We supply university laboratories and small drone firms. They put their own software and onboard computer into an aircraft and fly it as a test bed. They need a radio-controlled electric foam glider with ailerons, elevator, rudder and a built-in autopilot. It must be steady enough for students, and its computer must be quick to reach.

One person carries it to a grass field in a small car, fits it together by hand, launches it by hand and lands it without a runway. Between flights it must stand unaided on a bench while sensors are calibrated. The battery comes out for charging. It flies in dry weather.

This is a middle-priced product: buyers compare prices, but they also expect damaged pieces to be replaceable.

The maker moulds plastics and bead foam and assembles by hand. The only bead foam it can obtain weighs 150 g a litre, and its moulds do not fill edges thinner than 3.2 mm.

| Need | Target or limit |
|---|---|
| Yearly volume | 5,000 |
| Flying mass, battery and computer included | 750 g |
| Span | at most 1,550 mm |
| Longest piece when packed | at most 1,100 mm |
| Supply | 11.1 V |
| Flight under power, mixed throttle | at least 10 min |
| Lowest flying speed | at most 9 m/s |
| Travel, usable up to 20 m/s | ailerons ±20°, elevator ±15°, rudder ±25° |
| Pull-out from a dive | 3 g |
| Landing without lasting bend | 1.5 m/s sink |
| Air temperature | 0 to 35 °C |
| Onboard computer | 55 × 40 mm module, M2.5 holes on 48 × 33 mm, two 100-pin connectors, 5 V, 4 W |

The designer's answer:

**What the brief means in loads**

Foam at 150 g a litre makes 750 g hard to reach. I size the structure for 850 g, a weight of 8.3 N.
- A 3 g pull-out puts 12.5 N on each wing half.
- A landing at 1.5 m/s carries 0.5 × 0.85 × 1.5² = 0.96 J.
- At 20 m/s the air's pressure is 245 Pa. With a hinge-moment coefficient of 0.3, an aileron of 340 × 31 mm needs 0.3 × 245 × 0.0105 × 0.031 = 0.024 N m.

**1. Keep the propeller out of the grass**

A motor in the nose is simple and cools well. But the nose is 103 mm above the ground, so a 140 mm propeller there would clear it by 33 mm, less than much field grass. I put the motor behind the wing on a pylon. The lowest blade tip is then 102 mm up and 10 mm above the boom. The nose is free for the battery, which balances the motor. The price is a high thrust line: full power pushes the nose down. Tilting the motor 7° reduces this.

**2. Enough wing, in pieces that fit a car**

A span of 1,388 mm with a 166 mm root chord gives 0.206 m². At 850 g and a lift coefficient of 1.1, the lowest speed is √(2 × 8.3 / (1.225 × 0.206 × 1.1)) = 7.7 m/s. A one-piece wing breaks the 1,100 mm packing limit, so there are two panels on a removable spar.

The spar is a 6 × 4 mm carbon tube, 570 mm long. Lift acts about 320 mm out, so the centre sees 12.5 × 0.32 = 4.0 N m. Over a section modulus of 17 mm³ that is 235 MPa. Beyond the spar's end a 5 × 1 mm carbon strip on edge takes over, overlapping the spar by 75 mm. Alone it would see 6.8 × 0.186 = 1.26 N m there, or 300 MPa. Lengthwise carbon fibre bears about 1,000 MPa in compression; the foam, which passes the load from spar to strip and carries it alone beyond the strip, is still to be worked out.

An ABS sleeve through the pod takes both roots. Snap keys hold the panels, which pull off with about 20 N.

**3. Take the foam out of the wing**

Two solid panels hold about 2.3 litres of foam, or 340 g, nearly half the target mass. I core them from below, leave a 3.2 mm roof and ribs, and close them flush with 1.5 mm die-cut foam sheets. The tail surfaces are thin and stay solid.

**4. A thin shell instead of foam halves**

A foam fuselage 6 mm thick weighs the same per area as 0.88 mm of ABS. It would leave 54 mm inside a 66 mm pod that must take a 50 mm flight board and its leads. I choose a blow-moulded ABS shell with a programmed parison; its openings are routed. Blown plastic thins where it stretches furthest, so concentrated loads go elsewhere. The motor mount, in glass-filled nylon, is screwed to the wing sleeve. The landing gear's channel is backed by 3 mm plywood.

**5. Drive**

| Item | Needs | Has |
|---|---|---|
| Motor | 0.07 N m at 17,000 rpm = 125 W | 200 W |
| Speed controller | 15 A steady, 21 A peak | 30 A |
| Battery, 1,300 mAh, 25C | about 23 A peak, with servos and computer | 32 A |

Thrust, estimated at 5 N, passes through the motor's rear ball bearing and its base into the mount's wall; four M3 screws hold the base there. A turned aluminium adapter carries the propeller clear of the cowl. Two nose scoops feed air through the pod and four holes in the mount to the windings.

**6. Surfaces that reach their travel**

Each surface has its own 9 g servo with 0.15 N m stall torque and an 11 mm arm. The horn's lever is 12 to 12.5 mm, which makes up for friction in the linkage: the surface gets about the servo's own torque.

| Surface | Needed at 20 m/s | Usable (a third of stall) |
|---|---|---|
| Each aileron | 0.024 N m | 0.05 N m |
| Elevator | 0.020 N m | 0.05 N m |
| Rudder | about 0.01 N m | 0.05 N m |

Hinge edges are bevelled 13° on both parts, which opens 26° for the rudder's 25°. The elevator has a notch for the rudder to swing in.

Servos in the tail would need more nose weight. The tail servos therefore sit in the pod and push 1.2 mm wires down the boom. Bare wire of that length buckles below 1 N, so it runs in PVC tubes held by three formers.

**7. Standing and landing**

A belly landing needs no extra pieces, but it scrapes the thin shell and the aircraft cannot stand alone. A bow of 1.5 mm aluminium 7075-T6 and a wire tail skid give three feet. The bow bears on the roof of a channel across the belly.

**8. Electronics within reach**

The flight board is 50 × 96 mm and stands on 30 mm posts under a canopy held by magnets. It carries the module's holes and connectors. Its 5 V, 5 A regulator is separate from the servo supply, so servo peaks cannot reset the computer. Four stalled servos draw 2.8 A of that supply's 4 A. A USB socket in the left wall gives access with the canopy closed.

Each aileron lead ends in a plug at the wing root, which mates as the wing snaps on. The battery plug is the isolator, and its leads are long enough to lift it out of the cockpit. The pack's lead has no fuse, so that a motor fault leaves the controls alive.

A red plug in the right wall, opposite the USB socket, closes the throttle's signal wire. It can be pulled from outside, 240 mm ahead of the propeller, while computer and servos keep their supply. A plug lost in flight costs the motor, not the controls.

**Making, at 5,000 a year**
- Shell: blow-moulded ABS, routed from four sides.
- Wings, tail, boom formers, battery stop: bead foam, trailing edges 3.2 mm thick.
- Canopy: vacuum-formed PETG.
- Sleeve, cowl, keys, horns, clevises, mount, propeller: injection moulded; accurate holes are drilled.
- Pod formers, trays, canopy frame, gear plate: laser-cut plywood, which needs no tools and locates itself by tabs.
- Landing gear: laser-cut, bent twice, anodised.
- Rod stoppers and propeller adapter: turned.
- Pushrods and tail skid: stainless steel wire; the pushrods get a rolled thread.
- Guide tubes: sawn from extruded PVC.
- Flight board: four-layer circuit board.
- Bought: motor, servos, controller, regulator, battery, carbon, hinges, computer, receivers, fasteners.

**Assembly**
1. Glue the boom formers and battery stop into the shell, then the gear plate with its formers. Screw on the gear.
2. Fit the servo tray, guide tubes, battery tray and wing sleeve, then scoops, USB socket, throttle socket, lamp, catch bar, skid, hatch and tail fairing.
3. Thread the long rods before the tail closes the boom. Glue on tailplane and fin, hang the surfaces and clamp the rods at neutral.
4. Fit the motor on its mount, the cowl and the flight board.
5. Build each wing: spar cover, key, strip, servo and lead, then sheets and aileron. Slide it onto the spar until it snaps.
6. Check directions, part the battery plug, pull the throttle plug, and only then fit the propeller. The throttle plug goes back just before a flight, with the pilot's throttle cut on.

For service, the wings pull off, the board lifts out after nine plugs and four screws, and motor and mount come out together with the cowl off, once the motor's plug under the board is parted.

**Check against the brief**
- Volume: processes suit 5,000 a year.
- Mass: **missed**. About 850 g estimated against 750 g, still to be weighed. The dense foam is the main cause, and the maker can obtain no lighter one. Coring the tail would not close the gap, as it holds only about 0.35 litres, or 50 g. So I must ask the buyer before the moulds are cut: may it fly at 850 g, the mass behind the loads and the lowest speed above?
- Span: met, 1,388 mm.
- Packed length: met, 956 mm.
- Supply: met, 11.1 V.
- Standing unaided: met, on two legs and the skid. They stand 213 and over 806 mm behind the nose, the balance point between them at about 335 mm.
- Flight time: to be tested. 80% of the pack is 11.5 Wh, or 69 W for 10 minutes; full throttle lasts only about 4.
- Lowest speed: to be tested; 7.7 m/s calculated.
- Surface travel: angles met; use at 20 m/s to be tested.
- Pull-out at 3 g: to be tested.
- Landing: to be tested; the gear is estimated to spring back from about 2 m/s.
- Temperature: to be tested, above all the motor's.
- Computer: met for size, holes, connectors and supply.
- Replaceable pieces: **missed** for the tail and the aileron servos. Wings, propeller, motor, gear and board come off, but tailplane and fin are glued on and need a screwed seat. The aileron servos are glued in, with their leads under glued sheets; they need screws and a plug within reach.
- Steadiness and hand launch: to be tested, with the hand under the pod, below the blades.
- Price: not costed.

Weak spots still open:
- The shell may thin to about 0.3 mm at the pylon's shoulder and 0.6 mm in the gear channel; trial shells must be measured and the parison thickened there.
- Full power needs roughly 5° of elevator at launch, which the autopilot must mix in.
- A stalled tail servo can push 14 N, enough to bow a guide tube if a surface jams; each long run needs one more former.
- There is no stop button; the pilot's throttle cut and the link-loss failsafe are to stop the motor. Both pass through the flight board, which needs a cut-off that works even when software hangs.
One hazard I do not accept: during calibration on the bench, a student's software could start the propeller. The throttle plug therefore stays out whenever the computer runs on the bench, which leaves the speed controller without a signal. Before release a test must show that the controller then keeps the motor dead, that it stops a running motor when the plug is pulled, and that the motor stays dead when the plug goes back while the software asks for power, until the throttle has been closed.

design.py (build123d, millimetres) builds the pieces and their assembly, and ends with product, the parts list, where each made piece names the folder of its shop programs. Its other words: bodies: what moves as one, the first standing still; joins: how the copies of a body hold; joints: a tree, each at 0 in the pose drawn; loops: pins that close a linkage; cables: drawn only; order: each copy with the way it comes from, and how far; show: about six seconds of the product at work; bends: pressed aside as the other moves; yearly: how many are made in a year; spec: the ratings, loads, sizes and flows of such a product; drives: what moves each axis. Part 1 of 4:

FILE: design.py
"""A pusher glider with a blow-moulded fuselage, foam wings and tail, and an autopilot.

x points to the left wing tip, y aft from the nose, z up from the ground.
"""

import functools
import math

from build123d import *


# ---------------------------------------------------------------- fuselage
WALL = 0.88
# Lines of the shell: station y, half width, keel z, widest z, top z, fullness above, fullness below
POD = (
    (0, 1.5, 101.5, 103, 104.5, 2, 2),
    (0.5, 6, 96.5, 103, 109.5, 2, 2),
    (4, 11.5, 91, 103, 115.5, 2.1, 2.1),
    (11, 16, 85, 103, 120.5, 2.2, 2.2),
    (22, 20.5, 79, 102, 126, 2.3, 2.4),
    (40, 25.5, 72, 102, 134, 2.4, 2.6),
    (65, 29, 65, 101, 143, 2.5, 2.8),
    (100, 31.5, 59, 100, 153, 2.6, 3),
    (140, 32.5, 54, 100, 162, 2.8, 3.2),
    (185, 33, 52, 100, 169, 3, 3.4),
    (230, 32.5, 52, 99, 173, 3, 3.4),
    (275, 31, 55, 98, 174, 3, 3.2),
    (320, 29, 58, 96, 174, 3, 3),
    (358, 26.5, 60, 94, 174, 3.1, 3),
    (385, 25, 61, 92, 174, 3.1, 2.9),
    (403, 24, 61, 90, 174, 3.2, 2.8),
    (418, 23, 61, 89, 179, 3.4, 2.8),
    (430, 22, 61, 88, 185, 3.6, 2.8),
)
BOOM = (
    (440, 21.5, 61, 87, 182, 3.8, 2.7),
    (447, 21, 61, 86, 165, 3.8, 2.7),
    (451, 20.5, 61, 85, 143, 3.4, 2.7),
    (455, 20, 61, 84, 120, 3, 2.6),
    (462, 19.5, 61, 82, 101, 2.8, 2.6),
    (476, 19, 61, 79, 92, 2.6, 2.6),
    (500, 18, 61, 77, 92, 2.6, 2.5),
    (545, 17, 61.5, 77, 92, 2.6, 2.5),
    (620, 16, 62, 77, 92, 2.6, 2.5),
    (700, 15.5, 62.5, 77.5, 92, 2.6, 2.5),
    (780, 14.5, 63, 78, 92, 2.6, 2.5),
    (830, 13, 65, 78.5, 92, 2.6, 2.5),
    (865, 11, 69, 80.5, 92, 2.6, 2.5),
)
NACELLE = (
    (441, 21.5, 61, 87, 186.5, 3.8, 2.7),
    (453, 21, 61, 87, 186.5, 3.9, 2.7),
    (463, 20.5, 61, 87, 186.5, 4, 2.7),
    (467, 20, 61, 87, 186, 4, 2.7),
    (470, 17.5, 63, 87, 183, 4, 2.7),
)
FUSELAGE, COWLING = POD + BOOM, POD + NACELLE
BOOM_TOP, BOOM_END, COWL_TOP = BOOM[-1][4], BOOM[-1][0], NACELLE[0][4]
GLUE, FILLED_GAP = 0.05, 0.19  # bond lines: between true faces, and to the free inside of the shell
ROUTER_R = 4  # inside corners of the large openings
SHUT_OFF = 3  # lean of the edges of side openings, where the halves of a mould shut on each other
SILL_Z = 139.5  # rim of the cockpit, under the canopy
COCKPIT = ((40, 190), (40, SILL_Z), (220, SILL_Z), (292, 190))
MOTOR_BAY = ((410, 200), (410, 176), (440, 152.5), (470, 141), (470, 200))
GEAR_Y, GEAR_Z = 210, 63
GEAR_BAY_L, GEAR_BAY_R, GEAR_BAY_SLOPE = 30, 4, 45  # a channel across the belly; the landing gear bears on its roof
PORT_Y, PORT_Z, PORT_L, PORT_H = 255, 136, 11, 8
PORT_BEZEL_T, PORT_BODY, PORT_HOLE = 0.8, (9, 5.6, 12), (9.6, 6.4)  # panel socket, USB micro-B
JACK_D, JACK_L, JACK_BODY, JACK_FLANGE_D, JACK_HOLE_D, JACK_GRIP = 2.5, 11, (6, 12), 11, 6.8, (8, 12)  # throttle plug, in the right wall opposite the port
LAMP_Y, LAMP_Z, LAMP_HOLE = 256, 111, 3.05
SCOOP_Y, SCOOP_Z, SCOOP_L, SCOOP_H, SCOOP_X, SCOOP_DEPTH = 68, 95, 28, 11, 32, 7
HATCH_Y, HATCH_L, HATCH_W, HATCH_H = 578, 59, 19, 3
HATCH_SLOT_L, HATCH_SLOT_W = 45, 9
LEAD_HOLE_Y, LEAD_HOLE_L, LEAD_HOLE_W = 349, 11.5, 5  # passes the puck's plug
INSET_PLAY = 0.15  # round the mouldings that are glued into routed openings
ROD_SLOT_W = 4
RUDDER_EXIT_X, RUDDER_EXIT_YS = -8, (800, 845)  # under the tailplane; long enough to feed the rod into its tube without a set

CANOPY_T, CANOPY_GAP = 0.5, 0.1
CANOPY_RIM = ((15, 190), (15, 126), (70, 134), (220, 137), (298, 190))
COWL_T = 1
COWL_RIM = ((398, 200), (398, 180), (439, 148), (449, 148), (464, 155), (469.5, 164))  # the open rear end rises from the last corner
VENT_Y, VENT_L, VENT_W = 438, 19, 7
COWL_HOLE_X, COWL_HOLE_Y, COWL_HOLE_D, COWL_SCREW_X, COWL_SCREW_Y = -10.5, 463, 2.5, -12, 428
WELL_D, WELL_Z, WELL_FLOOR = 4.8, 166, 1.2  # the cowl's screw lies at the bottom of a well
FAIRING_T, FAIRING_RIM = 1.1, ((774, 98), (774, 91), (783, 88.5), (790, 83), (798, 83), (798, 98))  # saddle under the fin's nose

# ---------------------------------------------------------------- wing
WING_Z, WING_LE, WING_TE, WING_T = 138, 275, 441, 17  # flat underside; edges and thickness at the root
KINK_X, DIHEDRAL = 208, 3.1
EDGE_T = 3.2  # trailing edges: the least that the beads fill
# Panel stations: x, leading edge, trailing edge, thickness, curl of the tip
PANEL = ((KINK_X, WING_LE, WING_TE, WING_T, 0), (564, 302, WING_TE, 14.5, 0))
TIP = (
    PANEL[-1], (582, 304, 441, 14, 0), (600, 310, 441.5, 13, 1.8), (620, 319, 442, 12, 5), (640, 332, 443, 10.5, 9),
    (660, 352, 444, 9, 13.5), (675, 373, 444, 7.5, 18), (685, 392, 443, 6.2, 21), (691, 408, 440, 5.2, 22.6), (694, 419, 433, 4.6, 23.4),
)
# Flat-bottomed section: share of the chord, share of the thickness
UPPER = ((1, 0.11), (0.9, 0.27), (0.8, 0.43), (0.7, 0.59), (0.6, 0.75), (0.5, 0.88), (0.4, 0.97), (0.3, 1), (0.2, 0.97), (0.12, 0.87), (0.06, 0.71), (0.02, 0.53))
NOSE = ((0, 0.3), (0.008, 0.17), (0.028, 0.06), (0.055, 0.012), (0.085, 0))
AILERON_X, AILERON_L, HINGE_Y, HINGE_UP = 216, 340, 410, 0.5
HINGE_GAP, HINGE_LAND, END_GAP, BEVEL = 0.8, 0.8, 1.5, 13
AILERON_HINGES = (35, 170, 305)
HORN_S, HORN_BACK = 70, 17.5  # along the hinge; middle of the horn behind it
SPAR_Y, SPAR_Z, SPAR_D, SPAR_BORE, SPAR_L = 315, 148.5, 6, 4, 570
COVER_LEDGE, COVER_PLAY = 1.2, 0.15  # the spar's cover stops on two ledges, which set the height of the socket
STRIP_H, STRIP_T, STRIP_L, STRIP_S, STRIP_Y = 5, 1, 280, 134, 368  # on edge; carries the outer panel past the spar's end
GROOVE_Y, GROOVE_W, GROOVE_H = 330, 7.7, 7  # takes the servo's lead; its plug is glued in at the root
# The foam that can be moulded here is four times as dense as EPO, so each wing is cored from below and closed by two sheets
ROOF_T, RIB_T, SHEET_T, LEDGE = 3.2, 3.3, 1.5, 2
INNER_SHEET_FROM, OUTER_SHEET_TO, SHEET_KINK_GAP, SHEET_PLAY = 7, 581, 2, 0.3
INNER_SHEET_Y, OUTER_SHEET_Y, RIB_XS = 415, 405.5, (122, 386, 485)
WING_SERVO_Y = 337
SIGHT_X, SIGHT_D = 280, 3  # small hole over each servo's arm
SLEEVE_WEB, SLEEVE_FIT, SLEEVE_OUT, SLEEVE_PROUD, SLEEVE_DRAFT = 1.2, 0.1, 1.7, 1.2, 0.6
SLEEVE_R, ROOT_GAP = 0.8, 0.6  # inside corners at the web and the bosses; the foam stands off the web to clear them
SLEEVE_REACH, SLEEVE_WALL_X = 36, 25  # ends of its untrimmed body; where it meets the shell
SLEEVE_LIP_H, SLEEVE_LIP_YS = 2.5, (300, 420)  # stops on the left wall, under the wing
SLEEVE_WINDOW_XS, SLEEVE_WINDOW_YS = (2.5, 18), ((286, 310), (320, 360), (365, 406))  # save weight, and pass the aileron leads
SERVO_PLUG, ROOT_SOCKET, ROOT_SOCKET_DEPTH, ROOT_SPIGOT = (2.5, 7.6, 14), (5, 10.4, 10.4), 6, (2, 6)  # the aileron plugs in as its wing snaps on
KEY_Y, KEY_Z, KEY_T, KEY_W, KEY_FROM, KEY_TO, KEY_STOP_W = 382, 140, 2, 38, 15, 38, 3
PRONG_OFFSET, PRONG_SPAN, PRONG_W, BARB, BARB_RAMP = 10, 9, 2.8, 0.8, 58  # a wing pulls off with about 20 N

# ---------------------------------------------------------------- tail
TAIL_Z, TAIL_TE, ELEVATOR_Y, TAIL_HINGE_T = 97, 903, 877, 6.5
HINGE_OFF = 1  # the tail's hinges lie off the middle plane, toward the horn
# Tailplane stations: x, leading edge, trailing edge, thickness
TAILPLANE = ((0, 797, TAIL_TE, 8), (120, 801, TAIL_TE, 8))
TAIL_TIP = (TAILPLANE[-1], (140, 803, 903, 8), (156, 810, 903, 8), (170, 819, 903, 7.5), (182, 832, 903.5, 7), (192, 846, 904, 6.5), (199, 861, 904.5, 6), (204, 878, 905, 5.2), (206, 892, 903, 4.4))
ELEVATOR_HALF_SPAN = 215
ELEVATOR_HINGES = (-158, -45, 45, 158)
ELEVATOR_HORN_X = 22
NOTCH = ((-20, 908), (-8, 888), (8, 888), (20, 908))  # lets the rudder swing
JOINER_L, JOINER_W, JOINER_BACK = 70, 3, 4.5
SADDLE_W, SADDLE_FROM, SADDLE_TO = 14, 803, 860
# Fin stations: z, leading edge, trailing edge, thickness
FIN = ((83, 769, 903, 9), (100, 780, 908, 9), (125, 797, 916, 8.5), (170, 822, 930, 8), (210, 843, 942, 7.5), (232, 856, 949, 7.5), (245, 868, 953, 7), (253, 883, 955, 6), (258, 903, 956, 5), (260, 925, 955, 4.4))
FIN_Z, TENON_FROM, TENON_TO, TENON_Z, TENON_W = 101.1, 806, 836, 86, 9.2
RUDDER_Y, RUDDER_SWEEP = 879, 17
RUDDER_HINGES = (50, 120)
RUDDER_HORN_S = 18
RUDDER_FOOT = ((870, 104), (893, 105), (896, 93), (920, 93))

# ---------------------------------------------------------------- hinges and linkages
LEAF_W, LEAF_L, LEAF_T, KNUCKLE_D, KNUCKLE_W, HINGE_PIN_D = 10, 11, 0.6, 2, 4, 0.8
HORN_WEB, HORN_T, HORN_W, HORN_BASE_L, HORN_PLATE_T = 3, 1.6, 9, 12, 1.2
HORN_LEAN, HORN_REACH, HORN_TIP_R, TONGUE_L = 14.5, 12, 2.5, 5
PLATE_RIB_X, GATE_RELIEF = 2.5, 2  # the plate is gated under one rib; the foam leaves room for the stub, whichever way round the plate lies
PIN_D, PIN_L, PIN_PRESS, PIN_PLAY, HORN_CORE_D = 1.6, 5, 0.05, 0.05, 1.3  # parallel pin ISO 2338: tight in the clevis, free in the horn
CLEVIS_W, CLEVIS_H, CLEVIS_GAP, CLEVIS_NOSE, CLEVIS_THROAT, CLEVIS_L, CLEVIS_BARREL_D = 5.2, 4.4, 2, 2.4, 4.5, 15, 4
ROD_D, ROD_THREAD, ROD_PITCH, ROD_THREAD_L, ROD_GRIP, ROD_TAIL, ROD_BEND_R = 1.2, 1.4, 0.3, 8, 6, 6, 6
STOPPER_D, STOPPER_H, STOPPER_ROD_Z, STOPPER_CROSS_D = 5.5, 7, 2.6, 1.3
STOPPER_PIVOT_D, STOPPER_PIVOT_L, STOPPER_COLLAR, STOPPER_PLAY = 2.5, 1.7, 1, 0.1
CLIP_GROOVE_D, CLIP_GROOVE_W, CLIP_D, CLIP_T = 1.9, 0.55, 4.5, 0.5  # E-clip DIN 6799
TUBE_D, TUBE_BORE, TUBE_FROM, TUBE_TO = 3, 2, 276, 782
ROD_X, ROD_KNEE_Y, ROD_TAIL_X, ROD_TAIL_Y, ROD_TAIL_Z = 4, 262, 6, 792, 76.5

# 9 g servo; z is its output's axis, and the underside of the ears lies on z = 0
SERVO_L, SERVO_W, SERVO_UP, SERVO_DOWN, SERVO_AXIS = 22.8, 12.2, 6.8, 15.9, 6.1
EARS_L, EAR_T, EAR_PITCH, EAR_HOLE = 32.3, 2.5, 27.8, 2.1
COLLAR_D, COLLAR_H, SPLINE_D, SPLINE_H, SPLINE_TEETH = 11.6, 4, 4.8, 3, 21
ARM_TOP, ARM_T, ARM_R = 15, 1.5, 11
SERVO_MID = SERVO_AXIS - SERVO_L / 2
ROD_OVER_EARS = ARM_TOP + STOPPER_PLAY + STOPPER_ROD_Z
SERVO_TORQUE, SERVO_SPEED, LINK_EFFICIENCY = 0.15, 500, 0.9

# ---------------------------------------------------------------- drive
MOTOR_Y, MOTOR_Z, THRUST_ANGLE = 441, 164, 7  # mounting face; the thrust line dips toward the centre of mass
MOTOR_D, MOTOR_BASE_H, MOTOR_BELL_H, MOTOR_H, MOTOR_SHAFT_D, MOTOR_BOSS_D, MOTOR_STUD_L = 27.7, 5, 15, 23, 4, 10, 12
MOTOR_PITCHES, MOTOR_TAP_L = (19, 16), 3.5  # M3 cross of 28 mm outrunners
MOTOR_VENT_R, MOTOR_VENT_D = 9.5, 4.5  # four holes through mount and base lead the air from the scoops over the windings
STATOR_D, STATOR_L, STATOR_POLES, BEARING_D, BEARING_W = 22, 8, 12, 9, 4
MOUNT_T, MOUNT_R, MOUNT_HUB_HOLE, MOUNT_CHEEK_T, MOUNT_FILLET, MOUNT_DRAFT, WASHER_T = 2.5, 14, 8, 1.6, 1, 0.6, 0.5
FOOT_FROM, FOOT_TO, FOOT_T, FOOT_SCREW_YS, FOOT_PAD_H, FOOT_PAD_D = 414, 439, 2, (419, 432), 2.6, 6.4  # screwed to the wing sleeve
FOOT_SCREW_D, FOOT_HOLE_D, BOSS_D, BOSS_HOLE_D = 2.9, 3, 6.4, 2.3
COWL_POST_D, COWL_SCREW_D, COWL_PILOT_D, COWL_PILOT_L = 5.2, 2.2, 1.75, 6.5
ADAPTER_FOOT_L, ADAPTER_D, ADAPTER_BODY, ADAPTER_NECK_D, ADAPTER_SEAT, ADAPTER_L = 3, 15, 23, 8, 38.5, 57
ADAPTER_HEX, ADAPTER_HEX_L, ADAPTER_FLANGE_D = 10, 5, 11.4
STUD_D, STUD_PITCH, STUD_DRILL_D, STUD_THREAD_FROM, ADAPTER_TAP_L, ADAPTER_BORE_L = 5, 0.8, 4.2, 44, 14, 22  # M5 at both ends
PROP_D, PROP_PITCH, PROP_HUB_D, PROP_HUB_H, PROP_BORE = 140, 140, 12, 8, 5.1
# Blade stations: radius, width across the disc, thickness
BLADE = ((4.5, 5, 3), (10, 6.5, 3), (17, 9, 2.8), (25, 11.5, 2.4), (35, 13, 2), (45, 13, 1.8), (54, 11.5, 1.6), (61, 9, 1.5), (66, 6.5, 1.4), (69, 4, 1.3), (PROP_D / 2, 2, 1.2))
BLADE_STEEPEST = 42

# ---------------------------------------------------------------- inside the pod
PLY, TRAY_Z = 2, 76
TRAY_W, FRONT_TRAY_FROM, FRONT_TRAY_NOSE_W = 50, 66, 39
REAR_TRAY_FROM, REAR_TRAY_TO, TRAY_LAP_W, SERVO_FORMER_W = 224, 278, 24, 42
TAB_W, TAB_PLAY, M2_CLEAR, M3_CLEAR = 12, 0.3, 2.4, 3.4
NOSE_FORMER_Y, NOSE_FORMER_W, GEAR_FORMER_YS, GEAR_FORMER_W, GEAR_FORMER_Z = 84, 36, (190, 228), 44, 62
BOOM_FORMER_YS, BOOM_FORMER_L, FUNNEL_D, FUNNEL_L = (532, 768), 10, 6, 5  # within reach of a glue nozzle, through the hatch and the fin's slot
TAIL_SERVO_X, TAIL_SERVO_Y = ROD_X + ARM_R, 250  # elevator on the left, rudder on the right; their arms point inward
GEAR_PLATE_Z, GEAR_PLATE_T, GEAR_PLATE_W, GEAR_BOLT_X = GEAR_Z + WALL, 3, 52, 10
GEAR_T, GEAR_R, GEAR_W, GEAR_FLAT, GEAR_ANGLE, GEAR_TIP_W, GEAR_TIP_BACK = 1.5, 6, 26, 18, 69, 13, 3  # springs back from a landing at 2 m/s
SKID_Y, SKID_D, SKID_LEAN, SKID_EYE_R, SKID_CURL, SKID_SHANK, SKID_BEND_R = 806, 1.6, 25, 7, 190, 12, 4  # the eye is an open hook
SKID_BASE_L, SKID_BASE_W, SKID_BASE_T, SKID_BOSS_H = 30, 12, 1.4, 9
BATTERY_Y, BATTERY = 91, (34, 72, 22)  # three cells, 1300 mAh; it puts the balance point at 30% of the mean chord
STOP_L, STOP_Z = 12, 91  # a foam block in the nose takes the pack's end; the pack's leads pass over it
STRAP_Y, STRAP_W, STRAP_T = 100, 16, 1
XT60_X, XT60_Y, XT60, XT60_PITCH, XT60_PLUG_L = -6, 86, (8, 16, 16), 7.2, 8
CUSHION = (16, 16, 2)  # keeps the hard socket off the pack's pouch
PHASE_X, PHASE_Y, PHASE, PHASE_PLUG_L = -3, 211, (14, 12, 6), 8  # MR30, three poles
ESC_X, ESC_Y, ESC = -7, 172, (24, 45, 11)
REGULATOR_X, REGULATOR_Y, REGULATOR = 15, 184, (17, 36, 8)
RECEIVER_Y, RECEIVER = 559, (11, 18, 3)
BOARD_Y, BOARD_W, BOARD_L, BOARD_T, POST_H, POST_X, POST_Y = 181, 50, 96, 1.2, 30, 21, 43
MODULE_Y, MODULE_W, MODULE_L, MODULE_T, MODULE_LIFT = -10.5, 40, 55, 1.2, 3  # on the board
MODULE_HOLES, MODULE_ROWS, MODULE_ROWS_Y = (33, 48), 34, 2.5  # compute module 4: M2.5 holes, and two 100-pin connectors
MODULE_SOCKET, MODULE_PLUG = (3.4, 22.6, 2.9), (1.9, 21.5, 0.9)  # Hirose DF40, 3 mm stack
BOARD_R, POST_HOLE, MODULE_HOLE = 3, 3.2, 2.7
CHIP_W, CHIP_H, SINK_W, SINK_H, SINK_FINS = 15, 2.2, 22, 7, 7
HEADER_Y, HEADER_PITCH, OUTPUTS = 42.5, 2.54, 8
CARD_Y, PORTS_Y, PORTS_GAP = -41, 33.5, 1.35
PORT_PITCH, PORT_END, PORT_DEPTH, PORT_SOCKET_H, PORT_PLUG_TOP = 1.25, 2.25, 4.25, 4.1, 7.3  # JST GH
SUPPLY_WAYS, USB_WAYS, SERIAL_WAYS = 5, 7, 6  # no plug fits a port of another kind; the two serial ports share their pin-out
PORT_WAYS = (SUPPLY_WAYS, USB_WAYS, SERIAL_WAYS, SERIAL_WAYS)  # supply, service socket and lamp, satellite puck, radio
MAGNET_D, MAGNET_H, MAGNET_X, MAGNET_Y = 6, 2, 15, 234.5  # the two pairs are poled opposite ways, for the compass's sake
FRAME_FROM, FRAME_TO, FRAME_RIM, FRAME_BAR, BAR_FOOT_L = 74, 216, 5, 10, 22
TONGUE_TIP, TONGUE_ROOT_Y, CANOPY_STOP_L, CANOPY_STOP_H, CANOPY_STOP_TAB = (53.5, 136.6), 61.3, 8, 4, 4
PUCK_Y, PUCK_D, PUCK_H, PAD = 307, 45, 11, (12, 30, 1)
TIE_Y, TIE_W, TIE_T, TIE_TAIL = 622, 3, 1, ((16, 92.5), (43, 81))


# ================================================================ curves and bodies
UP = (Align.CENTER, Align.CENTER, Align.MIN)
SIDES = (1, -1)  # left, right


def tan(degrees):
    return math.tan(math.radians(degrees))


def polar(length, degrees):
    return length * math.cos(math.radians(degrees)), length * math.sin(math.radians(degrees))


def station(rows, s):
    """The faired lines at s, counted in rows."""
    k = min(int(s), len(rows) - 2)
    t = s - k
    run = [[2 * a - b for a, b in zip(rows[0], rows[1])], *rows, [2 * a - b for a, b in zip(rows[-1], rows[-2])]]
    weights = ((1 - t) ** 3, 3 * t**3 - 6 * t * t + 4, -3 * t**3 + 3 * t * t + 3 * t + 1, t**3)
    return [sum(w * v for w, v in zip(weights, column)) / 6 for column in zip(*run[k : k + 4])]


def faired(rows):
    return [station(rows, step / 2) for step in range(2 * len(rows) - 1)]


def skin_point(rows, s, angle, grow=0):
    """A point of the skin, at an angle round from its left side, moved outward by grow."""
    if grow:
        along = skin_point(rows, min(s + 0.01, len(rows) - 1), angle) - skin_point(rows, max(s - 0.01, 0), angle)
        around = skin_point(rows, s, angle + 0.5) - skin_point(rows, s, angle - 0.5)
        return skin_point(rows, s, angle) + along.cross(around).normalized() * grow
    y, half, keel, widest, top, above, below = station(rows, s)
    u, v = polar(1, angle)
    power = above if v > 0 else below
    r = (abs(u) ** power + abs(v) ** power) ** (-1 / power)
    return Vector(half * r * u, y, widest + r * v * (top - widest if v > 0 else widest - keel))


def solve(value, low, high, wanted):
    """Where a rising function has the wanted value."""
    for _ in range(26):
        middle = (low + high) / 2
        low, high = (middle, high) if value(middle) < wanted else (low, middle)
    return low


def round_pod(y, angle, grow=0):
    s = solve(lambda s: skin_point(FUSELAGE, s, angle, grow).Y, 0, len(FUSELAGE) - 1, y)
    return skin_point(FUSELAGE, s, angle, grow)


def half_width(y, z, grow=0):
    return round_pod(y, solve(lambda a: round_pod(y, a, grow).Z, -90, 90, z), grow).X


@functools.cache
def skin(rows, grow=0, first=0, last=None):
    """The solid inside the skin between two rows. A body that is drawn smaller than the skin runs out past its open rear end."""
    last = len(rows) - 1 if last is None else last
    count, sections = 32, []
    for step in range(2 * first, 2 * last + 1):
        points = [skin_point(rows, step / 2, 360 * (k - 5) / count, grow) for k in range(count)]
        if step in (2 * first, 2 * last):
            y = rows[last][0] - min(grow, 0) if step == 2 * last else sum(p.Y for p in points) / count
            points = [Vector(p.X, y, p.Z) for p in points]
        sections.append(Wire([Edge.make_spline(points, periodic=True, parameters=list(range(count + 1)))]))
    return Solid.make_loft(sections)


def side_view(corners, radius=0, reach=60):
    """A prism right across the aircraft, from its corners (y, z) seen from the side."""
    face = Face(Wire.make_polygon([(-reach, y, z) for y, z in corners]))
    return Solid.extrude(face.fillet_2d(radius, face.vertices()) if radius else face, (2 * reach, 0, 0))


def pocket(xs, ys, floor, mouth, draft=2):
    """A drafted block that has the given size at its floor and widens toward its mouth."""
    rims = []
    for z, more in ((floor, 0), (mouth, abs(mouth - floor) * tan(draft))):
        (x0, x1), (y0, y1) = sorted(xs), sorted(ys)
        rims.append(Wire.make_polygon([(x0 - more, y0 - more, z), (x1 + more, y0 - more, z), (x1 + more, y1 + more, z), (x0 - more, y1 + more, z)]))
    return Solid.make_loft(rims, ruled=True)


def recess(corners, floor, mouth=-4, draft=2):
    """A drafted block of any outline, which has its size at its floor."""
    rim = Wire.make_polygon([(x, y, floor) for x, y in corners])
    wider = rim.offset_2d(abs(mouth - floor) * tan(draft), kind=Kind.INTERSECTION)
    return Solid.make_loft([rim, Pos(0, 0, mouth - floor) * wider], ruled=True)


def about(middle, size):
    return middle - size / 2, middle + size / 2


def underside(x):
    return WING_Z + max(abs(x) - KINK_X, 0) * tan(DIHEDRAL)


def airfoil(x, lead, trail, thick, curl=0, grow=0, z=None):
    """The wing's section at x, moved outward by grow."""
    z = (underside(x) if z is None else z) + curl
    chord, blunt = trail - EDGE_T / 2 - lead, EDGE_T - UPPER[0][1] * thick
    points = [Vector(x, lead + chord * u, z + v * thick + blunt * u**4) for u, v in UPPER] + [Vector(x, lead + chord * u, z + v * thick) for u, v in NOSE]
    runs = [-math.sqrt(u) for u, _ in UPPER] + [math.sqrt(u) for u, _ in NOSE]
    ways = [(points[1] - points[0]) / (runs[1] - runs[0]), Vector(0, 2 * runs[-1] * chord, 0)]
    curve = Edge.make_spline(points, ways, parameters=runs, scale=False)
    if grow:
        curve = Edge.make_spline([p + curve.tangent_at(p).cross(Vector(1, 0, 0)) * grow for p in points], ways, parameters=runs, scale=False)
    heel = Vector(x, lead + chord, z - grow)
    return Wire([curve, Edge.make_line(curve @ 1, heel), Edge.make_three_point_arc(heel, (x, trail + grow, z + EDGE_T / 2), curve @ 0)])


def root_section(x, grow=0):
    return airfoil(x, WING_LE, WING_TE, WING_T, grow=grow, z=WING_Z)


@functools.cache
def wing_body():
    """The left wing's outer shape: a parallel root, a tapered panel and the curled tip."""
    panels = Solid.make_loft([root_section(-5), *(airfoil(*row) for row in PANEL)], ruled=True)
    return panels.fuse(Solid.make_loft([airfoil(*row) for row in faired(TIP)]))


def tail_section(plane, lead, trail, thick):
    """A symmetric section in a plane whose x is the chord: a round nose, and straight flanks behind the hinge."""
    chord, tip = trail - lead, EDGE_T / 2
    shoulder, half = trail - min(TAIL_TE - ELEVATOR_Y + 2, 0.55 * chord), min(TAIL_HINGE_T, 0.85 * thick) / 2
    flank = [(lead + (shoulder - lead) * u, v * thick / 2) for u, v in ((0.03, 0.45), (0.12, 0.8), (0.3, 0.99), (0.6, 0.97))] + [(shoulder, half)]
    points = [*flank[::-1], (lead, 0), *((u, -v) for u, v in flank)]
    at = lambda u, v: plane.from_local_coords((u, v))
    runs = [math.copysign(math.sqrt((u - lead) / (shoulder - lead)), -v) for u, v in points]
    nose, heel = Edge.make_spline([at(*p) for p in points], parameters=runs), trail - tip
    return Wire([nose, Edge.make_line(nose @ 1, at(heel, -tip)), Edge.make_three_point_arc(at(heel, -tip), at(trail, 0), at(heel, tip)), Edge.make_line(at(heel, tip), nose @ 0)])


@functools.cache
def tailplane_body():
    """Tailplane and elevator in one, about their middle plane."""
    section = lambda side, x, *sizes: tail_section(Plane.YZ.offset(side * x), *sizes)
    middle = Solid.make_loft([section(-1, *TAILPLANE[1]), section(1, *TAILPLANE[0]), section(1, *TAILPLANE[1])], ruled=True)
    return middle.fuse(*(Solid.make_loft([section(side, *row) for row in faired(TAIL_TIP)]) for side in (1, -1)))


@functools.cache
def fin_body():
    return Solid.make_loft([tail_section(Plane((0, 0, z), (0, 1, 0), (0, 0, 1)), *sizes) for z, *sizes in faired(FIN)])


def fin_cut(corners):
    """A cut through the fin, seen from the side, drafted toward both faces."""
    rim = Wire.make_polygon([(0, y, z) for y, z in corners])
    wider = rim.offset_2d(TENON_W * tan(2), kind=Kind.INTERSECTION)
    return Solid.make_loft([Pos(-TENON_W, 0, 0) * wider, rim, Pos(TENON_W, 0, 0) * wider], ruled=True)


# Hinge frames: x along the hinge, y aft, the horn and the hinge leaves on the side of -z
def aileron_frame(side):
    run, rise = polar(1, DIHEDRAL)
    return Plane((side * AILERON_X, HINGE_Y, underside(AILERON_X) + HINGE_UP), (run, 0, side * rise), (-side * rise, 0, run)).location


ELEVATOR = Pos(0, ELEVATOR_Y, TAIL_Z - HINGE_OFF)
RUDDER = Plane((-HINGE_OFF, RUDDER_Y, FIN_Z), (0, -polar(1, RUDDER_SWEEP)[1], -polar(1, RUDDER_SWEEP)[0]), (1, 0, 0)).location


def hinge_bevel(xs, way, both=False, end_draft=5):
    """What lies behind (way 1) or ahead of (way -1) a bevelled hinge edge, between two end faces, in a hinge frame."""
    rims = []
    for z in (-12, -HINGE_LAND, HINGE_LAND, 12):
        slant = max(abs(z) - HINGE_LAND, 0) if both or z > 0 else 0
        y, more = -way * (HINGE_GAP / 2 + slant * tan(BEVEL)), slant * tan(end_draft)
        rims.append(Wire.make_polygon([(xs[0] - more, y, z), (xs[1] + more, y, z), (xs[1] + more, way * 200, z), (xs[0] - more, way * 200, z)]))
    return Solid.make_loft(rims, ruled=True)


def hinge_seats(places):
    """Recesses for the hinge leaves, and notches for their knuckles."""
    leaves = [pocket(about(x, LEAF_W + 0.2), about(0, 2 * LEAF_L + 0.2), LEAF_T / 2, -6, 4) for x in places]
    return leaves + [pocket(about(x, LEAF_W + 0.4), about(0, KNUCKLE_D + 0.8), -1.5, 9, 4) for x in places]


def horn_seat(x, back, face):
    """Recesses for a horn and its plate on both sides of a web that begins at z = face, the slot for its tongue, and the relief across it."""
    xs = about(x, HORN_W + 0.3)
    return [
        pocket(xs, about(back, HORN_BASE_L + 0.3), face, face - 4),
        pocket(xs, about(back, HORN_W + 0.3), face + HORN_WEB, face + HORN_WEB + 6),
        pocket(about(x, HORN_T + 0.2), about(back, TONGUE_L + 0.2), face - 1, face + HORN_WEB + 1, 0),
        pocket(about(x, 2 * PLATE_RIB_X + GATE_RELIEF), about(back, GATE_RELIEF), face - 1, face + HORN_WEB + 1, 0),
    ]


# ================================================================ linkage geometry
def horn_place(hinge, x, back, face):
    return hinge * Plane((x, back, face), (-1, 0, 0), (0, 0, -1)).location


def eye(horn):
    return (horn * Pos(0, -HORN_LEAN, HORN_REACH)).position


def direction(place, local):
    return (place * Pos(*local)).position - place.position


TAIL_HORN_FACE = HINGE_OFF - HORN_WEB / 2
AILERON_HORNS = {side: horn_place(aileron_frame(side), side * HORN_S, HORN_BACK, -HINGE_UP) for side in (1, -1)}
ELEVATOR_HORN = horn_place(ELEVATOR, ELEVATOR_HORN_X, HORN_LEAN, TAIL_HORN_FACE)
RUDDER_HORN = horn_place(RUDDER, -RUDDER_HORN_S, HORN_LEAN, TAIL_HORN_FACE)
ROD_Z = TRAY_Z + ROD_OVER_EARS
ROD_INSET = CLEVIS_L - ROD_GRIP  # from the clevis pin to the rod's end


def guide_line(side, y):
    """The straight run of a tail rod, down the boom."""
    start, end = Vector(side * ROD_X, ROD_KNEE_Y, ROD_Z), Vector(side * ROD_TAIL_X, ROD_TAIL_Y, ROD_TAIL_Z)
    return start + (end - start) * ((y - start.Y) / (end.Y - start.Y))


def tail_rod_corners(side):
    """The elevator's rod runs on the left (side 1), the rudder's on the right."""
    horn = ELEVATOR_HORN if side > 0 else RUDDER_HORN
    ahead = direction(horn, (0, -1, 0))
    start = Vector(side * ROD_X, TAIL_SERVO_Y - ROD_TAIL - STOPPER_D / 2, ROD_Z)
    return [start, guide_line(side, ROD_KNEE_Y), guide_line(side, ROD_TAIL_Y), eye(horn) + ahead * (CLEVIS_L + ROD_BEND_R), eye(horn) + ahead * ROD_INSET]


def rod_exit(side, ys):
    """Two points of a tail rod's slanted part."""
    start, end = tail_rod_corners(side)[2:4]
    return [start + (end - start) * ((y - start.Y) / (end.Y - start.Y)) for y in ys]


ELEVATOR_EXIT = [(p.Y, p.Z) for p in rod_exit(1, (806, 836))]
RUDDER_EXIT = [(RUDDER_EXIT_X, y) for y in RUDDER_EXIT_YS]
RUDDER_PASS = rod_exit(-1, (809, 839))


# ================================================================ airframe
def gear_bay(grow=0):
    (front, back), roof, run = about(GEAR_Y, GEAR_BAY_L + 2 * grow * tan(GEAR_BAY_SLOPE / 2)), GEAR_Z + grow, 30
    foot = roof - run * tan(GEAR_BAY_SLOPE)
    return side_view(((front - run, foot), (front, roof), (back, roof), (back + run, foot)), GEAR_BAY_R + grow)


def sleeve_section(x):
    """The sleeve's outside tapers from left to right, so that it slides in through both walls."""
    return SLEEVE_OUT + x * tan(SLEEVE_DRAFT)


def wing_hole(side):
    return root_section(0, sleeve_section(side * SLEEVE_WALL_X) + INSET_PLAY)


def make_fuselage():
    outer, room = skin(FUSELAGE).cut(gear_bay()), skin(FUSELAGE, -WALL).cut(gear_bay(WALL))
    with BuildPart() as shell:
        add(outer)
        add(room, mode=Mode.SUBTRACT)
        add([side_view(bay, ROUTER_R) for bay in (COCKPIT, MOTOR_BAY)], mode=Mode.SUBTRACT)
        for side in SIDES:
            extrude(Face(wing_hole(side)), 60, dir=(side, 0, 0), mode=Mode.SUBTRACT)
        with Locations((0, GEAR_Y, GEAR_Z)), GridLocations(2 * GEAR_BOLT_X, 1, 2, 1):
            Cylinder(M3_CLEAR / 2, 6, mode=Mode.SUBTRACT)
        with BuildSketch(Plane.YZ):  # cooling inlets, both sides
            with Locations((SCOOP_Y, SCOOP_Z)):
                RectangleRounded(SCOOP_L + 2 * INSET_PLAY, SCOOP_H + 2 * INSET_PLAY, 2)
        extrude(amount=40, both=True, mode=Mode.SUBTRACT)
        with BuildSketch(Plane.YZ):  # left side: service port, status lamp, exit of the elevator rod
            with Locations((PORT_Y, PORT_Z)):
                RectangleRounded(*PORT_HOLE, 1.5)
            with Locations((LAMP_Y, LAMP_Z)):
                Circle(LAMP_HOLE / 2)
            SlotArc(Edge.make_line(*ELEVATOR_EXIT), ROD_SLOT_W)
        extrude(amount=40, mode=Mode.SUBTRACT)
        with BuildSketch(Plane.YZ), Locations((PORT_Y, PORT_Z)):  # right side: throttle socket
            Circle(JACK_HOLE_D / 2)
        extrude(amount=-40, mode=Mode.SUBTRACT)
        with BuildSketch(Plane.XY.offset(BOOM_TOP - 11)):  # top of the boom: hatch, fin tenon, exit of the rudder rod
            with Locations((0, HATCH_Y)):
                RectangleRounded(HATCH_W + 2 * INSET_PLAY, HATCH_L + 2 * INSET_PLAY, 2)
            with Locations((0, (TENON_FROM + TENON_TO) / 2)):
                RectangleRounded(TENON_W, TENON_TO - TENON_FROM + 3, 1.5)
            SlotArc(Edge.make_line(*RUDDER_EXIT), ROD_SLOT_W - 1)
        extrude(amount=15, mode=Mode.SUBTRACT)
        with BuildSketch(Plane.XY.offset(SPINE_Z)), Locations((0, LEAD_HOLE_Y)):
            SlotOverall(LEAD_HOLE_L, LEAD_HOLE_W, rotation=90)
        extrude(amount=5, both=True, mode=Mode.SUBTRACT)
    return shell.part


SPINE_Z = round_pod(PUCK_Y, 90).Z
SKID_Z = round_pod(SKID_Y, -90).Z


def canopy_skins():
    return [skin(FUSELAGE, grow, 3, 12) for grow in (CANOPY_GAP + CANOPY_T, CANOPY_GAP)]


def make_canopy():
    outer, inner = canopy_skins()
    with BuildPart() as canopy:
        add(outer)
        add(side_view(CANOPY_RIM), mode=Mode.INTERSECT)
        add(inner, mode=Mode.SUBTRACT)
    return canopy.part


def cowl_skins():
    return [skin(COWLING, grow, 13) for grow in (CANOPY_GAP + COWL_T, CANOPY_GAP)]


def cowl_vents():
    rims = [Wire([Edge.make_ellipse(VENT_L / 2 + more, VENT_W / 2 + more, Plane((0, VENT_Y, z), (0, 1, 0), (0, 0, 1)))]) for z, more in ((COWL_TOP - 6.5, -0.3), (COWL_TOP + 5.5, 0.1))]
    pin = Solid.make_cone(COWL_HOLE_D / 2 - 0.2, COWL_HOLE_D / 2 + 0.2, 20, Plane((COWL_HOLE_X, COWL_HOLE_Y, COWL_TOP - 11.5)))
    return [Solid.make_loft(rims, ruled=True), pin]


WELL = Plane((COWL_SCREW_X, COWL_SCREW_Y, WELL_Z))


def cowl_well():
    """The boss that stands on the motor mount's post, and its bore."""
    r = WELL_D / 2
    boss = Solid.make_cone(r + COWL_T, r + COWL_T + 0.3, 22, WELL)
    return boss, Solid.make_cone(r, r + 0.3, 22, WELL.offset(WELL_FLOOR)).fuse(Solid.make_cylinder(M2_CLEAR / 2, 2 * WELL_FLOOR, WELL))


def cowl_side(corners=COWL_RIM):
    """Seen from the side; the rear end leans forward."""
    (y, z), top = corners[-1], COWL_RIM[0][1]
    return side_view((*corners, (y - (top - z) * tan(SHUT_OFF), top)))


def make_motor_cowl():
    (outer, inner), (boss, bore) = cowl_skins(), cowl_well()
    with BuildPart() as cowl:
        add(outer)
        add(cowl_side(), mode=Mode.INTERSECT)
        add(inner.cut(boss), mode=Mode.SUBTRACT)
        add([*cowl_vents(), bore], mode=Mode.SUBTRACT)
    return cowl.part


def fairing_skins():
    return [skin(FUSELAGE, grow, len(FUSELAGE) - 5) for grow in (GLUE + FAIRING_T, GLUE)]


def make_tail_fairing():
    outer, inner = fairing_skins()
    with BuildPart() as fairing:
        add(outer)
        add(side_view(FAIRING_RIM), mode=Mode.INTERSECT)
        add(inner, mode=Mode.SUBTRACT)
    return fairing.part


def sleeve_body():
    return Solid.make_loft([root_section(x, sleeve_section(x)) for x in (-SLEEVE_REACH, SLEEVE_REACH)], ruled=True)


def sleeve_skin(grow):
    return skin(FUSELAGE, grow, 10, 23)


def sleeve_lip():
    return pocket((0, SLEEVE_REACH), SLEEVE_LIP_YS, WING_Z - SLEEVE_OUT - SLEEVE_LIP_H, WING_Z - 1, 0).cut(sleeve_skin(GLUE))


def sleeve_windows():
    """Through both skins, and the pilot holes of the motor mount's screws."""
    windows = [pocket([side * x for x in SLEEVE_WINDOW_XS], ys, WING_Z + WING_T + 4, WING_Z - 30, 0.7) for side in SIDES for ys in SLEEVE_WINDOW_YS]
    return windows + [Solid.make_cylinder(BOSS_HOLE_D / 2, 42, Plane((0, y, WING_Z - 30))) for y in FOOT_SCREW_YS]


def web_holes():
    """The web takes the spar, both root keys and the spigots of both aileron sockets."""
    with BuildPart() as holes:
        with BuildSketch(Plane.YZ):
            with Locations((SPAR_Y, SPAR_Z)):
                Circle(SPAR_D / 2 + 0.1)
            with Locations(*[(KEY_Y + side * PRONG_OFFSET, KEY_Z + KEY_T / 2) for side in SIDES]):
                Rectangle(PRONG_SPAN + 0.2, KEY_T + 0.4)
            with Locations((GROOVE_Y, ROOT_PLUG_Z)):
                Rectangle(ROOT_SPIGOT[1] + 0.1, ROOT_SPIGOT[0] + 0.1)
        extrude(amount=SLEEVE_WEB / 2, both=True)
    return holes.solids()


ROOT_PLUG_Z = WING_Z + GROOVE_H - GLUE - SERVO_PLUG[0] / 2
ROOT_PLUG_X = SLEEVE_WEB / 2 + ROOT_SOCKET[2] - ROOT_SOCKET_DEPTH


def sleeve_socket(side):
    """The room for a wing's root, rounded where the skins meet the web and the bosses."""
    flare = SLEEVE_REACH * tan(SLEEVE_DRAFT)
    socket = Solid.make_loft([root_section(SLEEVE_WEB / 2, SLEEVE_FIT), root_section(SLEEVE_REACH + 1, SLEEVE_FIT + flare)], ruled=True)
    socket = socket.cut(*(Solid.make_cylinder(BOSS_D / 2, WING_T, Plane((0, y, WING_Z - 1))) for y in FOOT_SCREW_YS)).solid()
    socket = socket.fillet(SLEEVE_R, socket.edges().filter_by_position(Axis.X, 0, BOSS_D))
    return socket if side > 0 else socket.mirror(Plane.YZ)


def make_wing_sleeve():
    """Runs through both sides of the shell and takes the wing roots; its rims stand proud as root fairings."""
    with BuildPart() as sleeve:
        add(sleeve_body())
        add(sleeve_lip())
        add(sleeve_skin(SLEEVE_PROUD), mode=Mode.INTERSECT)
        add([sleeve_socket(side) for side in SIDES], mode=Mode.SUBTRACT)
        add(sleeve_windows(), mode=Mode.SUBTRACT)
        add(web_holes(), mode=Mode.SUBTRACT)
    return sleeve.part


COVER_TOP, COVER_W = SPAR_Z - SPAR_D / 2 - GLUE, SPAR_D + 2 * COVER_LEDGE


def spar_channel():
    return pocket((-4, SPAR_L / 2 + 0.3), about(SPAR_Y, SPAR_D + 0.1), SPAR_Z + SPAR_D / 2 + GLUE, WING_Z - 4, 1.5)


def cover_rebate(play=0, start=-4):
    return pocket((start, SPAR_L / 2 + 2 - play), about(SPAR_Y, COVER_W - 2 * play), COVER_TOP, WING_Z - 4, 1.5)


SERVO_EARS_S, STRIP_Z = HORN_S - ROD_OVER_EARS, SHEET_T + GLUE - HINGE_UP
SERVO_BLOCK = (AILERON_X + SERVO_EARS_S - SERVO_DOWN - 14, AILERON_X + HORN_S + 11, WING_SERVO_Y - SERVO_MID + EARS_L / 2 + 4.5)  # solid round the servo: from x, to x, back to y


def panel_frame(side, dihedral):
    """The underside of a wing panel."""
    return Pos(side * KINK_X, 0, WING_Z) * Rot(0, -side * dihedral, 0) * Pos(-side * KINK_X, 0, 0)


INNER_PANEL, OUTER_PANEL = panel_frame(1, 0), panel_frame(1, DIHEDRAL)


def flat_from(x):
    """Where the flat of the underside begins."""
    lead = WING_LE + max(x - KINK_X, 0) * (PANEL[1][1] - WING_LE) / (PANEL[1][0] - KINK_X)
    return lead + NOSE[-1][0] * (WING_TE - lead)


def inner_sheet_outline():
    start, end, key_x, key_y = INNER_SHEET_FROM, KINK_X - SHEET_KINK_GAP, KEY_TO + RIB_T + 0.7, KEY_Y - KEY_W / 2 - RIB_T - 0.7
    return [(start, flat_from(0)), (end, flat_from(0)), (end, INNER_SHEET_Y), (key_x, INNER_SHEET_Y), (key_x, key_y), (start, key_y)]


def outer_sheet_outline():
    start, (left, right, back), spar = KINK_X + SHEET_KINK_GAP, SERVO_BLOCK, SPAR_Y + COVER_W / 2 + RIB_T + 0.5
    front = [(start, spar), (left, spar), (left, back), (right, back), (right, flat_from(right)), (OUTER_SHEET_TO, flat_from(OUTER_SHEET_TO) + 1)]
    half, ahead = LEAF_W / 2 + RIB_T + 0.7, HINGE_Y - LEAF_L - RIB_T - 0.4
    notches = [(AILERON_X + s + x, y) for s in AILERON_HINGES[::-1] for x, y in ((half, OUTER_SHEET_Y), (half, ahead), (-half, ahead), (-half, OUTER_SHEET_Y))]
    return [*front, (OUTER_SHEET_TO, OUTER_SHEET_Y), *notches, (start, OUTER_SHEET_Y)]


def sheet_rebates():
    return [panel * recess(outline, SHEET_T + GLUE) for panel, outline in ((INNER_PANEL, inner_sheet_outline()), (OUTER_PANEL, outer_sheet_outline()))]


@functools.cache
def wing_bays():
    """The hollows under the roof: inside the sheets' ledges, between the ribs and the walls of the spar channel."""
    rib, wall = RIB_T / 2 + 0.6, COVER_W / 2 + RIB_T + 0.7
    inner, outer = (Face(Wire.make_polygon(outline).offset_2d(-LEDGE - 0.6, kind=Kind.INTERSECTION)) for outline in (inner_sheet_outline(), outer_sheet_outline()))
    ribs = [Pos(x, SPAR_Y) * Face.make_rect(2 * rib, 400) for x in (*RIB_XS, SERVO_BLOCK[1])]
    plug_seat = Pos(0, GROOVE_Y - RIB_T) * Face.make_rect(2 * (ROOT_PLUG_X + SERVO_PLUG[2]), ROOT_SOCKET[1] + 4 * RIB_T + 4)
    room = Pos(0, 0, -ROOF_T) * wing_body()
    plans = [(INNER_PANEL, inner.cut(*ribs, plug_seat, Pos(0, SPAR_Y) * Face.make_rect(2 * SPAR_L, 2 * wall))), (OUTER_PANEL, outer.cut(*ribs))]
    bays = [panel * recess([((edge @ 0).X, (edge @ 0).Y) for edge in face.outer_wire().order_edges()], WING_T, draft=1.5) for panel, plan in plans for face in plan.faces()]
    return [room.intersect(bay).solid() for bay in bays]

def wing_pockets():
    """All that is moulded into the left wing's underside."""
    ears, axis, roof, low = SERVO_EARS_S, WING_SERVO_Y - HINGE_Y, SERVO_W - HINGE_UP + GLUE, -4
    in_panel = [
        pocket((ears - SERVO_DOWN - GLUE, ears + ARM_TOP + 1.5), about(axis - SERVO_MID, SERVO_L + 2 * GLUE), roof, low, 5),
        pocket((ears - GLUE, ears + EAR_T + GLUE), about(axis - SERVO_MID, EARS_L + 2 * GLUE), roof, low, 5),
        pocket((ears + SERVO_UP + COLLAR_H - 1, HORN_S + 6), about(axis, 18), roof - 1, low, 5),
        pocket((ears - SERVO_DOWN - 10, ears - SERVO_DOWN + 7), (axis - 13.5, axis - 5), 8.5, low, 5),
        pocket(about(STRIP_S, STRIP_L + 0.6), about(STRIP_Y - HINGE_Y, STRIP_T + 0.1), STRIP_Z + STRIP_H + GLUE, low, 1),
    ]
    return [
        spar_channel(),
        cover_rebate(),
        pocket((-4, SLEEVE_WEB / 2 + ROOT_SOCKET[2] + 0.5), (SPAR_Y, GROOVE_Y + ROOT_SOCKET[1] / 2 + 0.6), ROOT_PLUG_Z + ROOT_SOCKET[0] / 2 + 0.6, WING_Z - 4),
        pocket((-4, AILERON_X + ears - SERVO_DOWN - 7), about(GROOVE_Y, GROOVE_W), WING_Z + GROOVE_H, WING_Z - 4),
        pocket((-4, KEY_TO + 0.1), about(KEY_Y, KEY_W + 0.1), KEY_Z + KEY_T, WING_Z - 4),
        *(aileron_frame(1) * tool for tool in in_panel),
        *sheet_rebates(),
        *wing_bays(),
    ]


def past_root():
    """All that lies inboard of the wing's root face, into which its channels open."""
    return pocket((-30, SLEEVE_WEB / 2 + ROOT_GAP), about(SPAR_Y, 400), WING_Z - 1, WING_Z + 30, SHUT_OFF)


@functools.cache
def make_left_wing():
    frame = aileron_frame(1)
    notch = pocket((-30, BOSS_D / 2 + 0.6), (FOOT_SCREW_YS[0] - BOSS_D, WING_TE + 10), WING_Z - 1, WING_Z + 30, 1)  # clears the sleeve's bosses
    with BuildPart() as wing:
        add(wing_body())
        add([past_root(), notch], mode=Mode.SUBTRACT)
        add(frame * hinge_bevel((-END_GAP / 2, AILERON_L + END_GAP / 2), 1), mode=Mode.SUBTRACT)
        add([frame * seat for seat in hinge_seats(AILERON_HINGES)], mode=Mode.SUBTRACT)
        add(wing_pockets(), mode=Mode.SUBTRACT)
        with Locations((SIGHT_X, WING_SERVO_Y, underside(SIGHT_X) + SERVO_W - 2)):
            Cone(SIGHT_D / 2 - 0.2, SIGHT_D / 2 + 0.1, 8, align=UP, mode=Mode.SUBTRACT)
    return wing.part


def make_right_wing():
    with BuildPart() as wing:
        add(make_left_wing())
        mirror(about=Plane.YZ, mode=Mode.REPLACE)
    return wing.part


@functools.cache
def make_left_aileron():
    """In its hinge frame."""
    ends = [pocket(xs, about(0, 120), -1, 12) for xs in ((-400, END_GAP / 2), (AILERON_L - END_GAP / 2, AILERON_L + 200))]
    with BuildPart() as aileron:
        add(aileron_frame(1).inverse() * Solid.make_loft([airfoil(*row) for row in PANEL], ruled=True))
        add(hinge_bevel((-50, AILERON_L + 50), -1), mode=Mode.SUBTRACT)
        add(pocket((-50, AILERON_L + 50), (-200, -10), 10, 30, 0), mode=Mode.SUBTRACT)
        add(ends, mode=Mode.SUBTRACT)
        add(hinge_seats(AILERON_HINGES) + horn_seat(HORN_S, HORN_BACK, -HINGE_UP)[1:], mode=Mode.SUBTRACT)
    return aileron.part


def make_right_aileron():
    with BuildPart() as aileron:
        add(make_left_aileron())
        mirror(about=Plane.YZ, mode=Mode.REPLACE)
    return aileron.part


def wing_sheet(outline):
    """Closes the hollows flush with the underside."""
    with BuildPart() as sheet:
        with BuildSketch():
            Polygon(*outline, align=None)
            offset(amount=-SHEET_PLAY, kind=Kind.INTERSECTION)
        extrude(amount=SHEET_T)
    return sheet.part


def make_inner_wing_sheet():
    return wing_sheet(inner_sheet_outline())


def make_outer_wing_sheet():
    return wing_sheet(outer_sheet_outline())


COVER_FOOT = ((0, WING_Z + SHEET_T + GLUE), (KINK_X - SHEET_KINK_GAP, WING_Z + SHEET_T + GLUE), (KINK_X, WING_Z))


def make_spar_cover():
    """Closes the spar channel: above the inner sheet, and flush with the underside beyond it.."""
    end = SPAR_L / 2 + 5
    with BuildPart() as cover:
        with BuildSketch(Plane.XZ.offset(-SPAR_Y)):
            Polygon(*COVER_FOOT, (end, underside(end)), (end, SPAR_Z), (0, SPAR_Z), align=None)
        extrude(amount=COVER_W, both=True)
        add(cover_rebate(COVER_PLAY, SLEEVE_WEB + 0.5), mode=Mode.INTERSECT)
    return cover.part


def make_tailplane():
    """About its middle plane."""
    hinge, seat_z = Pos(0, ELEVATOR_Y, -HINGE_OFF), BOOM_TOP - TAIL_Z
    with BuildPart() as tailplane:
        add(tailplane_body())
        add(hinge * hinge_bevel(about(0, 2 * ELEVATOR_HALF_SPAN), 1, both=True), mode=Mode.SUBTRACT)
        add(pocket(about(0, SADDLE_W), (SADDLE_FROM, SADDLE_TO), seat_z - 2, -1, 3))  # saddle on the boom
        add(Pos(0, 0, -TAIL_Z) * boom_end(), mode=Mode.SUBTRACT)
        add([hinge * seat for seat in hinge_seats(ELEVATOR_HINGES)], mode=Mode.SUBTRACT)
        for mouth in (8, -8):  # slots for the fin's tenon and the rudder rod
            add(pocket(about(0, TENON_W), (TENON_FROM - 0.2, TENON_TO + 0.2), 0, mouth, 1), mode=Mode.SUBTRACT)
            add(pocket(about((RUDDER_PASS[0].X + RUDDER_PASS[1].X) / 2, 3.2), (RUDDER_PASS[0].Y, RUDDER_PASS[1].Y), 0, mouth, 1), mode=Mode.SUBTRACT)
    return tailplane.part


def make_elevator():
    """In its hinge frame."""
    notch = Wire.make_polygon([(x, y - ELEVATOR_Y, HINGE_OFF) for x, y in NOTCH])
    wider = notch.offset_2d(0.2, kind=Kind.INTERSECTION)
    with BuildPart() as elevator:
        add(Pos(0, -ELEVATOR_Y, HINGE_OFF) * tailplane_body())
        add(hinge_bevel(about(0, 2 * ELEVATOR_HALF_SPAN), -1, both=True), mode=Mode.SUBTRACT)
        add(Solid.make_loft([Pos(0, 0, -6) * wider, notch, Pos(0, 0, 6) * wider], ruled=True), mode=Mode.SUBTRACT)
        add(hinge_seats(ELEVATOR_HINGES) + horn_seat(ELEVATOR_HORN_X, HORN_LEAN, TAIL_HORN_FACE), mode=Mode.SUBTRACT)
        add(pocket(about(0, JOINER_L + 0.4), about(JOINER_BACK, JOINER_W + 0.1), TAIL_HORN_FACE, -6), mode=Mode.SUBTRACT)
    return elevator.part


def make_fin():
    nose, seat = TAILPLANE[0][1], BOOM_TOP + FAIRING_T + 2 * GLUE
    ahead = ((760, 70), (760, seat), (nose - 0.5, seat), (nose - 0.5, TAIL_Z + 1.5), (nose + 4, FIN_Z), (TENON_FROM, FIN_Z), (TENON_FROM, TENON_Z))
    behind = ((TENON_TO, TENON_Z), (TENON_TO, FIN_Z), (920, FIN_Z), (920, 70))
    with BuildPart() as fin:
        add(fin_body())
        add(fin_cut(ahead + behind), mode=Mode.SUBTRACT)
        add(RUDDER * hinge_bevel((-200, 50), 1, both=True), mode=Mode.SUBTRACT)
        add([RUDDER * seat for seat in hinge_seats([-s for s in RUDDER_HINGES])], mode=Mode.SUBTRACT)
    return fin.part


def make_rudder():
    """In its hinge frame."""
    with BuildPart() as rudder:
        add(RUDDER.inverse() * fin_body())
        add(hinge_bevel((-200, 80), -1, both=True), mode=Mode.SUBTRACT)
        add(RUDDER.inverse() * fin_cut((*RUDDER_FOOT, (920, 70), (850, 70))), mode=Mode.SUBTRACT)
        add(hinge_seats([-s for s in RUDDER_HINGES]) + horn_seat(-RUDDER_HORN_S, HORN_LEAN, TAIL_HORN_FACE), mode=Mode.SUBTRACT)
    return rudder.part


def blade_slope(radius):
    return min(PROP_PITCH / (2 * math.pi * abs(radius)), tan(BLADE_STEEPEST))


def blade_section(radius, width, thick):
    """A cambered section on the helix of the pitch; the leading edge is at -y, and the air leaves toward +z."""
    slope, points = blade_slope(radius), []
    for k in range(16):
        u, v = polar(1, 22.5 * (k + 3))
        depth = thick * math.hypot(1, slope) / 2
        full = math.copysign(abs(round(v, 6)) ** 0.65, v)
        points.append((radius, u * width / 2, u * width / 2 * slope + depth * full * (1 - 0.1 * u) - 0.4 * depth * v * v))
    return Wire([Edge.make_spline(points, periodic=True, parameters=list(range(17)))])


def make_propeller(bored=True):
    blade, r, half = Solid.make_loft([blade_section(*row) for row in BLADE]), PROP_HUB_D / 2, PROP_HUB_H / 2
    with BuildPart() as propeller:
        with BuildSketch(Plane.YZ):
            Polygon((0, -half), (r - 0.1, -half), (r, 0), (r - 0.1, half), (0, half), align=None)
        revolve(axis=Axis.Z)
        with PolarLocations(0, 2):
            add(blade)
        if bored:
            Hole(PROP_BORE / 2)
    return propeller.part


MOTOR_HOLES = [polar(MOTOR_PITCHES[k % 2] / 2, 45 + 90 * k) for k in range(4)]


def sleeve_top(y):
    curve = max(root_section(0, SLEEVE_OUT).edges(), key=lambda edge: edge.length)
    return (curve @ solve(lambda u: -(curve @ u).Y, 0, 0.5, -y)).Z


def on_sleeve(x, y):
    return Vector(x, y, sleeve_top(y) + x * tan(SLEEVE_DRAFT))


MOUNT = Pos(0, MOTOR_Y, MOTOR_Z) * Rot(THRUST_ANGLE, 0, 0)  # y is the motor's axis
MOTOR_FACE = Plane((0, 0, 0), (1, 0, 0), (0, 1, 0))
FOOT_TOE = on_sleeve(0, FOOT_FROM)
FOOT_ACROSS, FOOT_ALONG = on_sleeve(1, FOOT_FROM) - FOOT_TOE, on_sleeve(0, FOOT_TO) - FOOT_TOE
SOLE = Plane(FOOT_TOE, FOOT_ACROSS, FOOT_ACROSS.cross(FOOT_ALONG))
FOOT_SEATS = [Pos(on_sleeve(0, y)) * Pos(0, 0, FOOT_PAD_H) for y in FOOT_SCREW_YS]
COWL_POST = (MOUNT.inverse() * WELL.location * Pos(0, 0, -COWL_PILOT_L / 2)).position


def under_sole(lift=0):
    """All that lies under the motor mount's foot, in the mount's frame."""
    return MOUNT.inverse() * SOLE.location * Solid.make_box(200, 200, 100, Plane((-100, -100, lift - 100)))


def cowl_post_core():
    return Solid.make_cone(1.7, 1.3, 24, Plane(COWL_POST - Vector(0, 0, COWL_PILOT_L / 2 + 26)))


def mount_openings():
    """Through the wall: the motor's screws, its shaft's clip and its cooling air."""
    with BuildPart() as openings:
        with BuildSketch(MOTOR_FACE):
            Circle(MOUNT_HUB_HOLE / 2)
            with PolarLocations(MOTOR_VENT_R, 4):
                Circle(MOTOR_VENT_D / 2)
            with Locations(*MOTOR_HOLES):
                Circle(M3_CLEAR / 2)
        extrude(amount=-MOUNT_T - 1)
    return openings.solids()
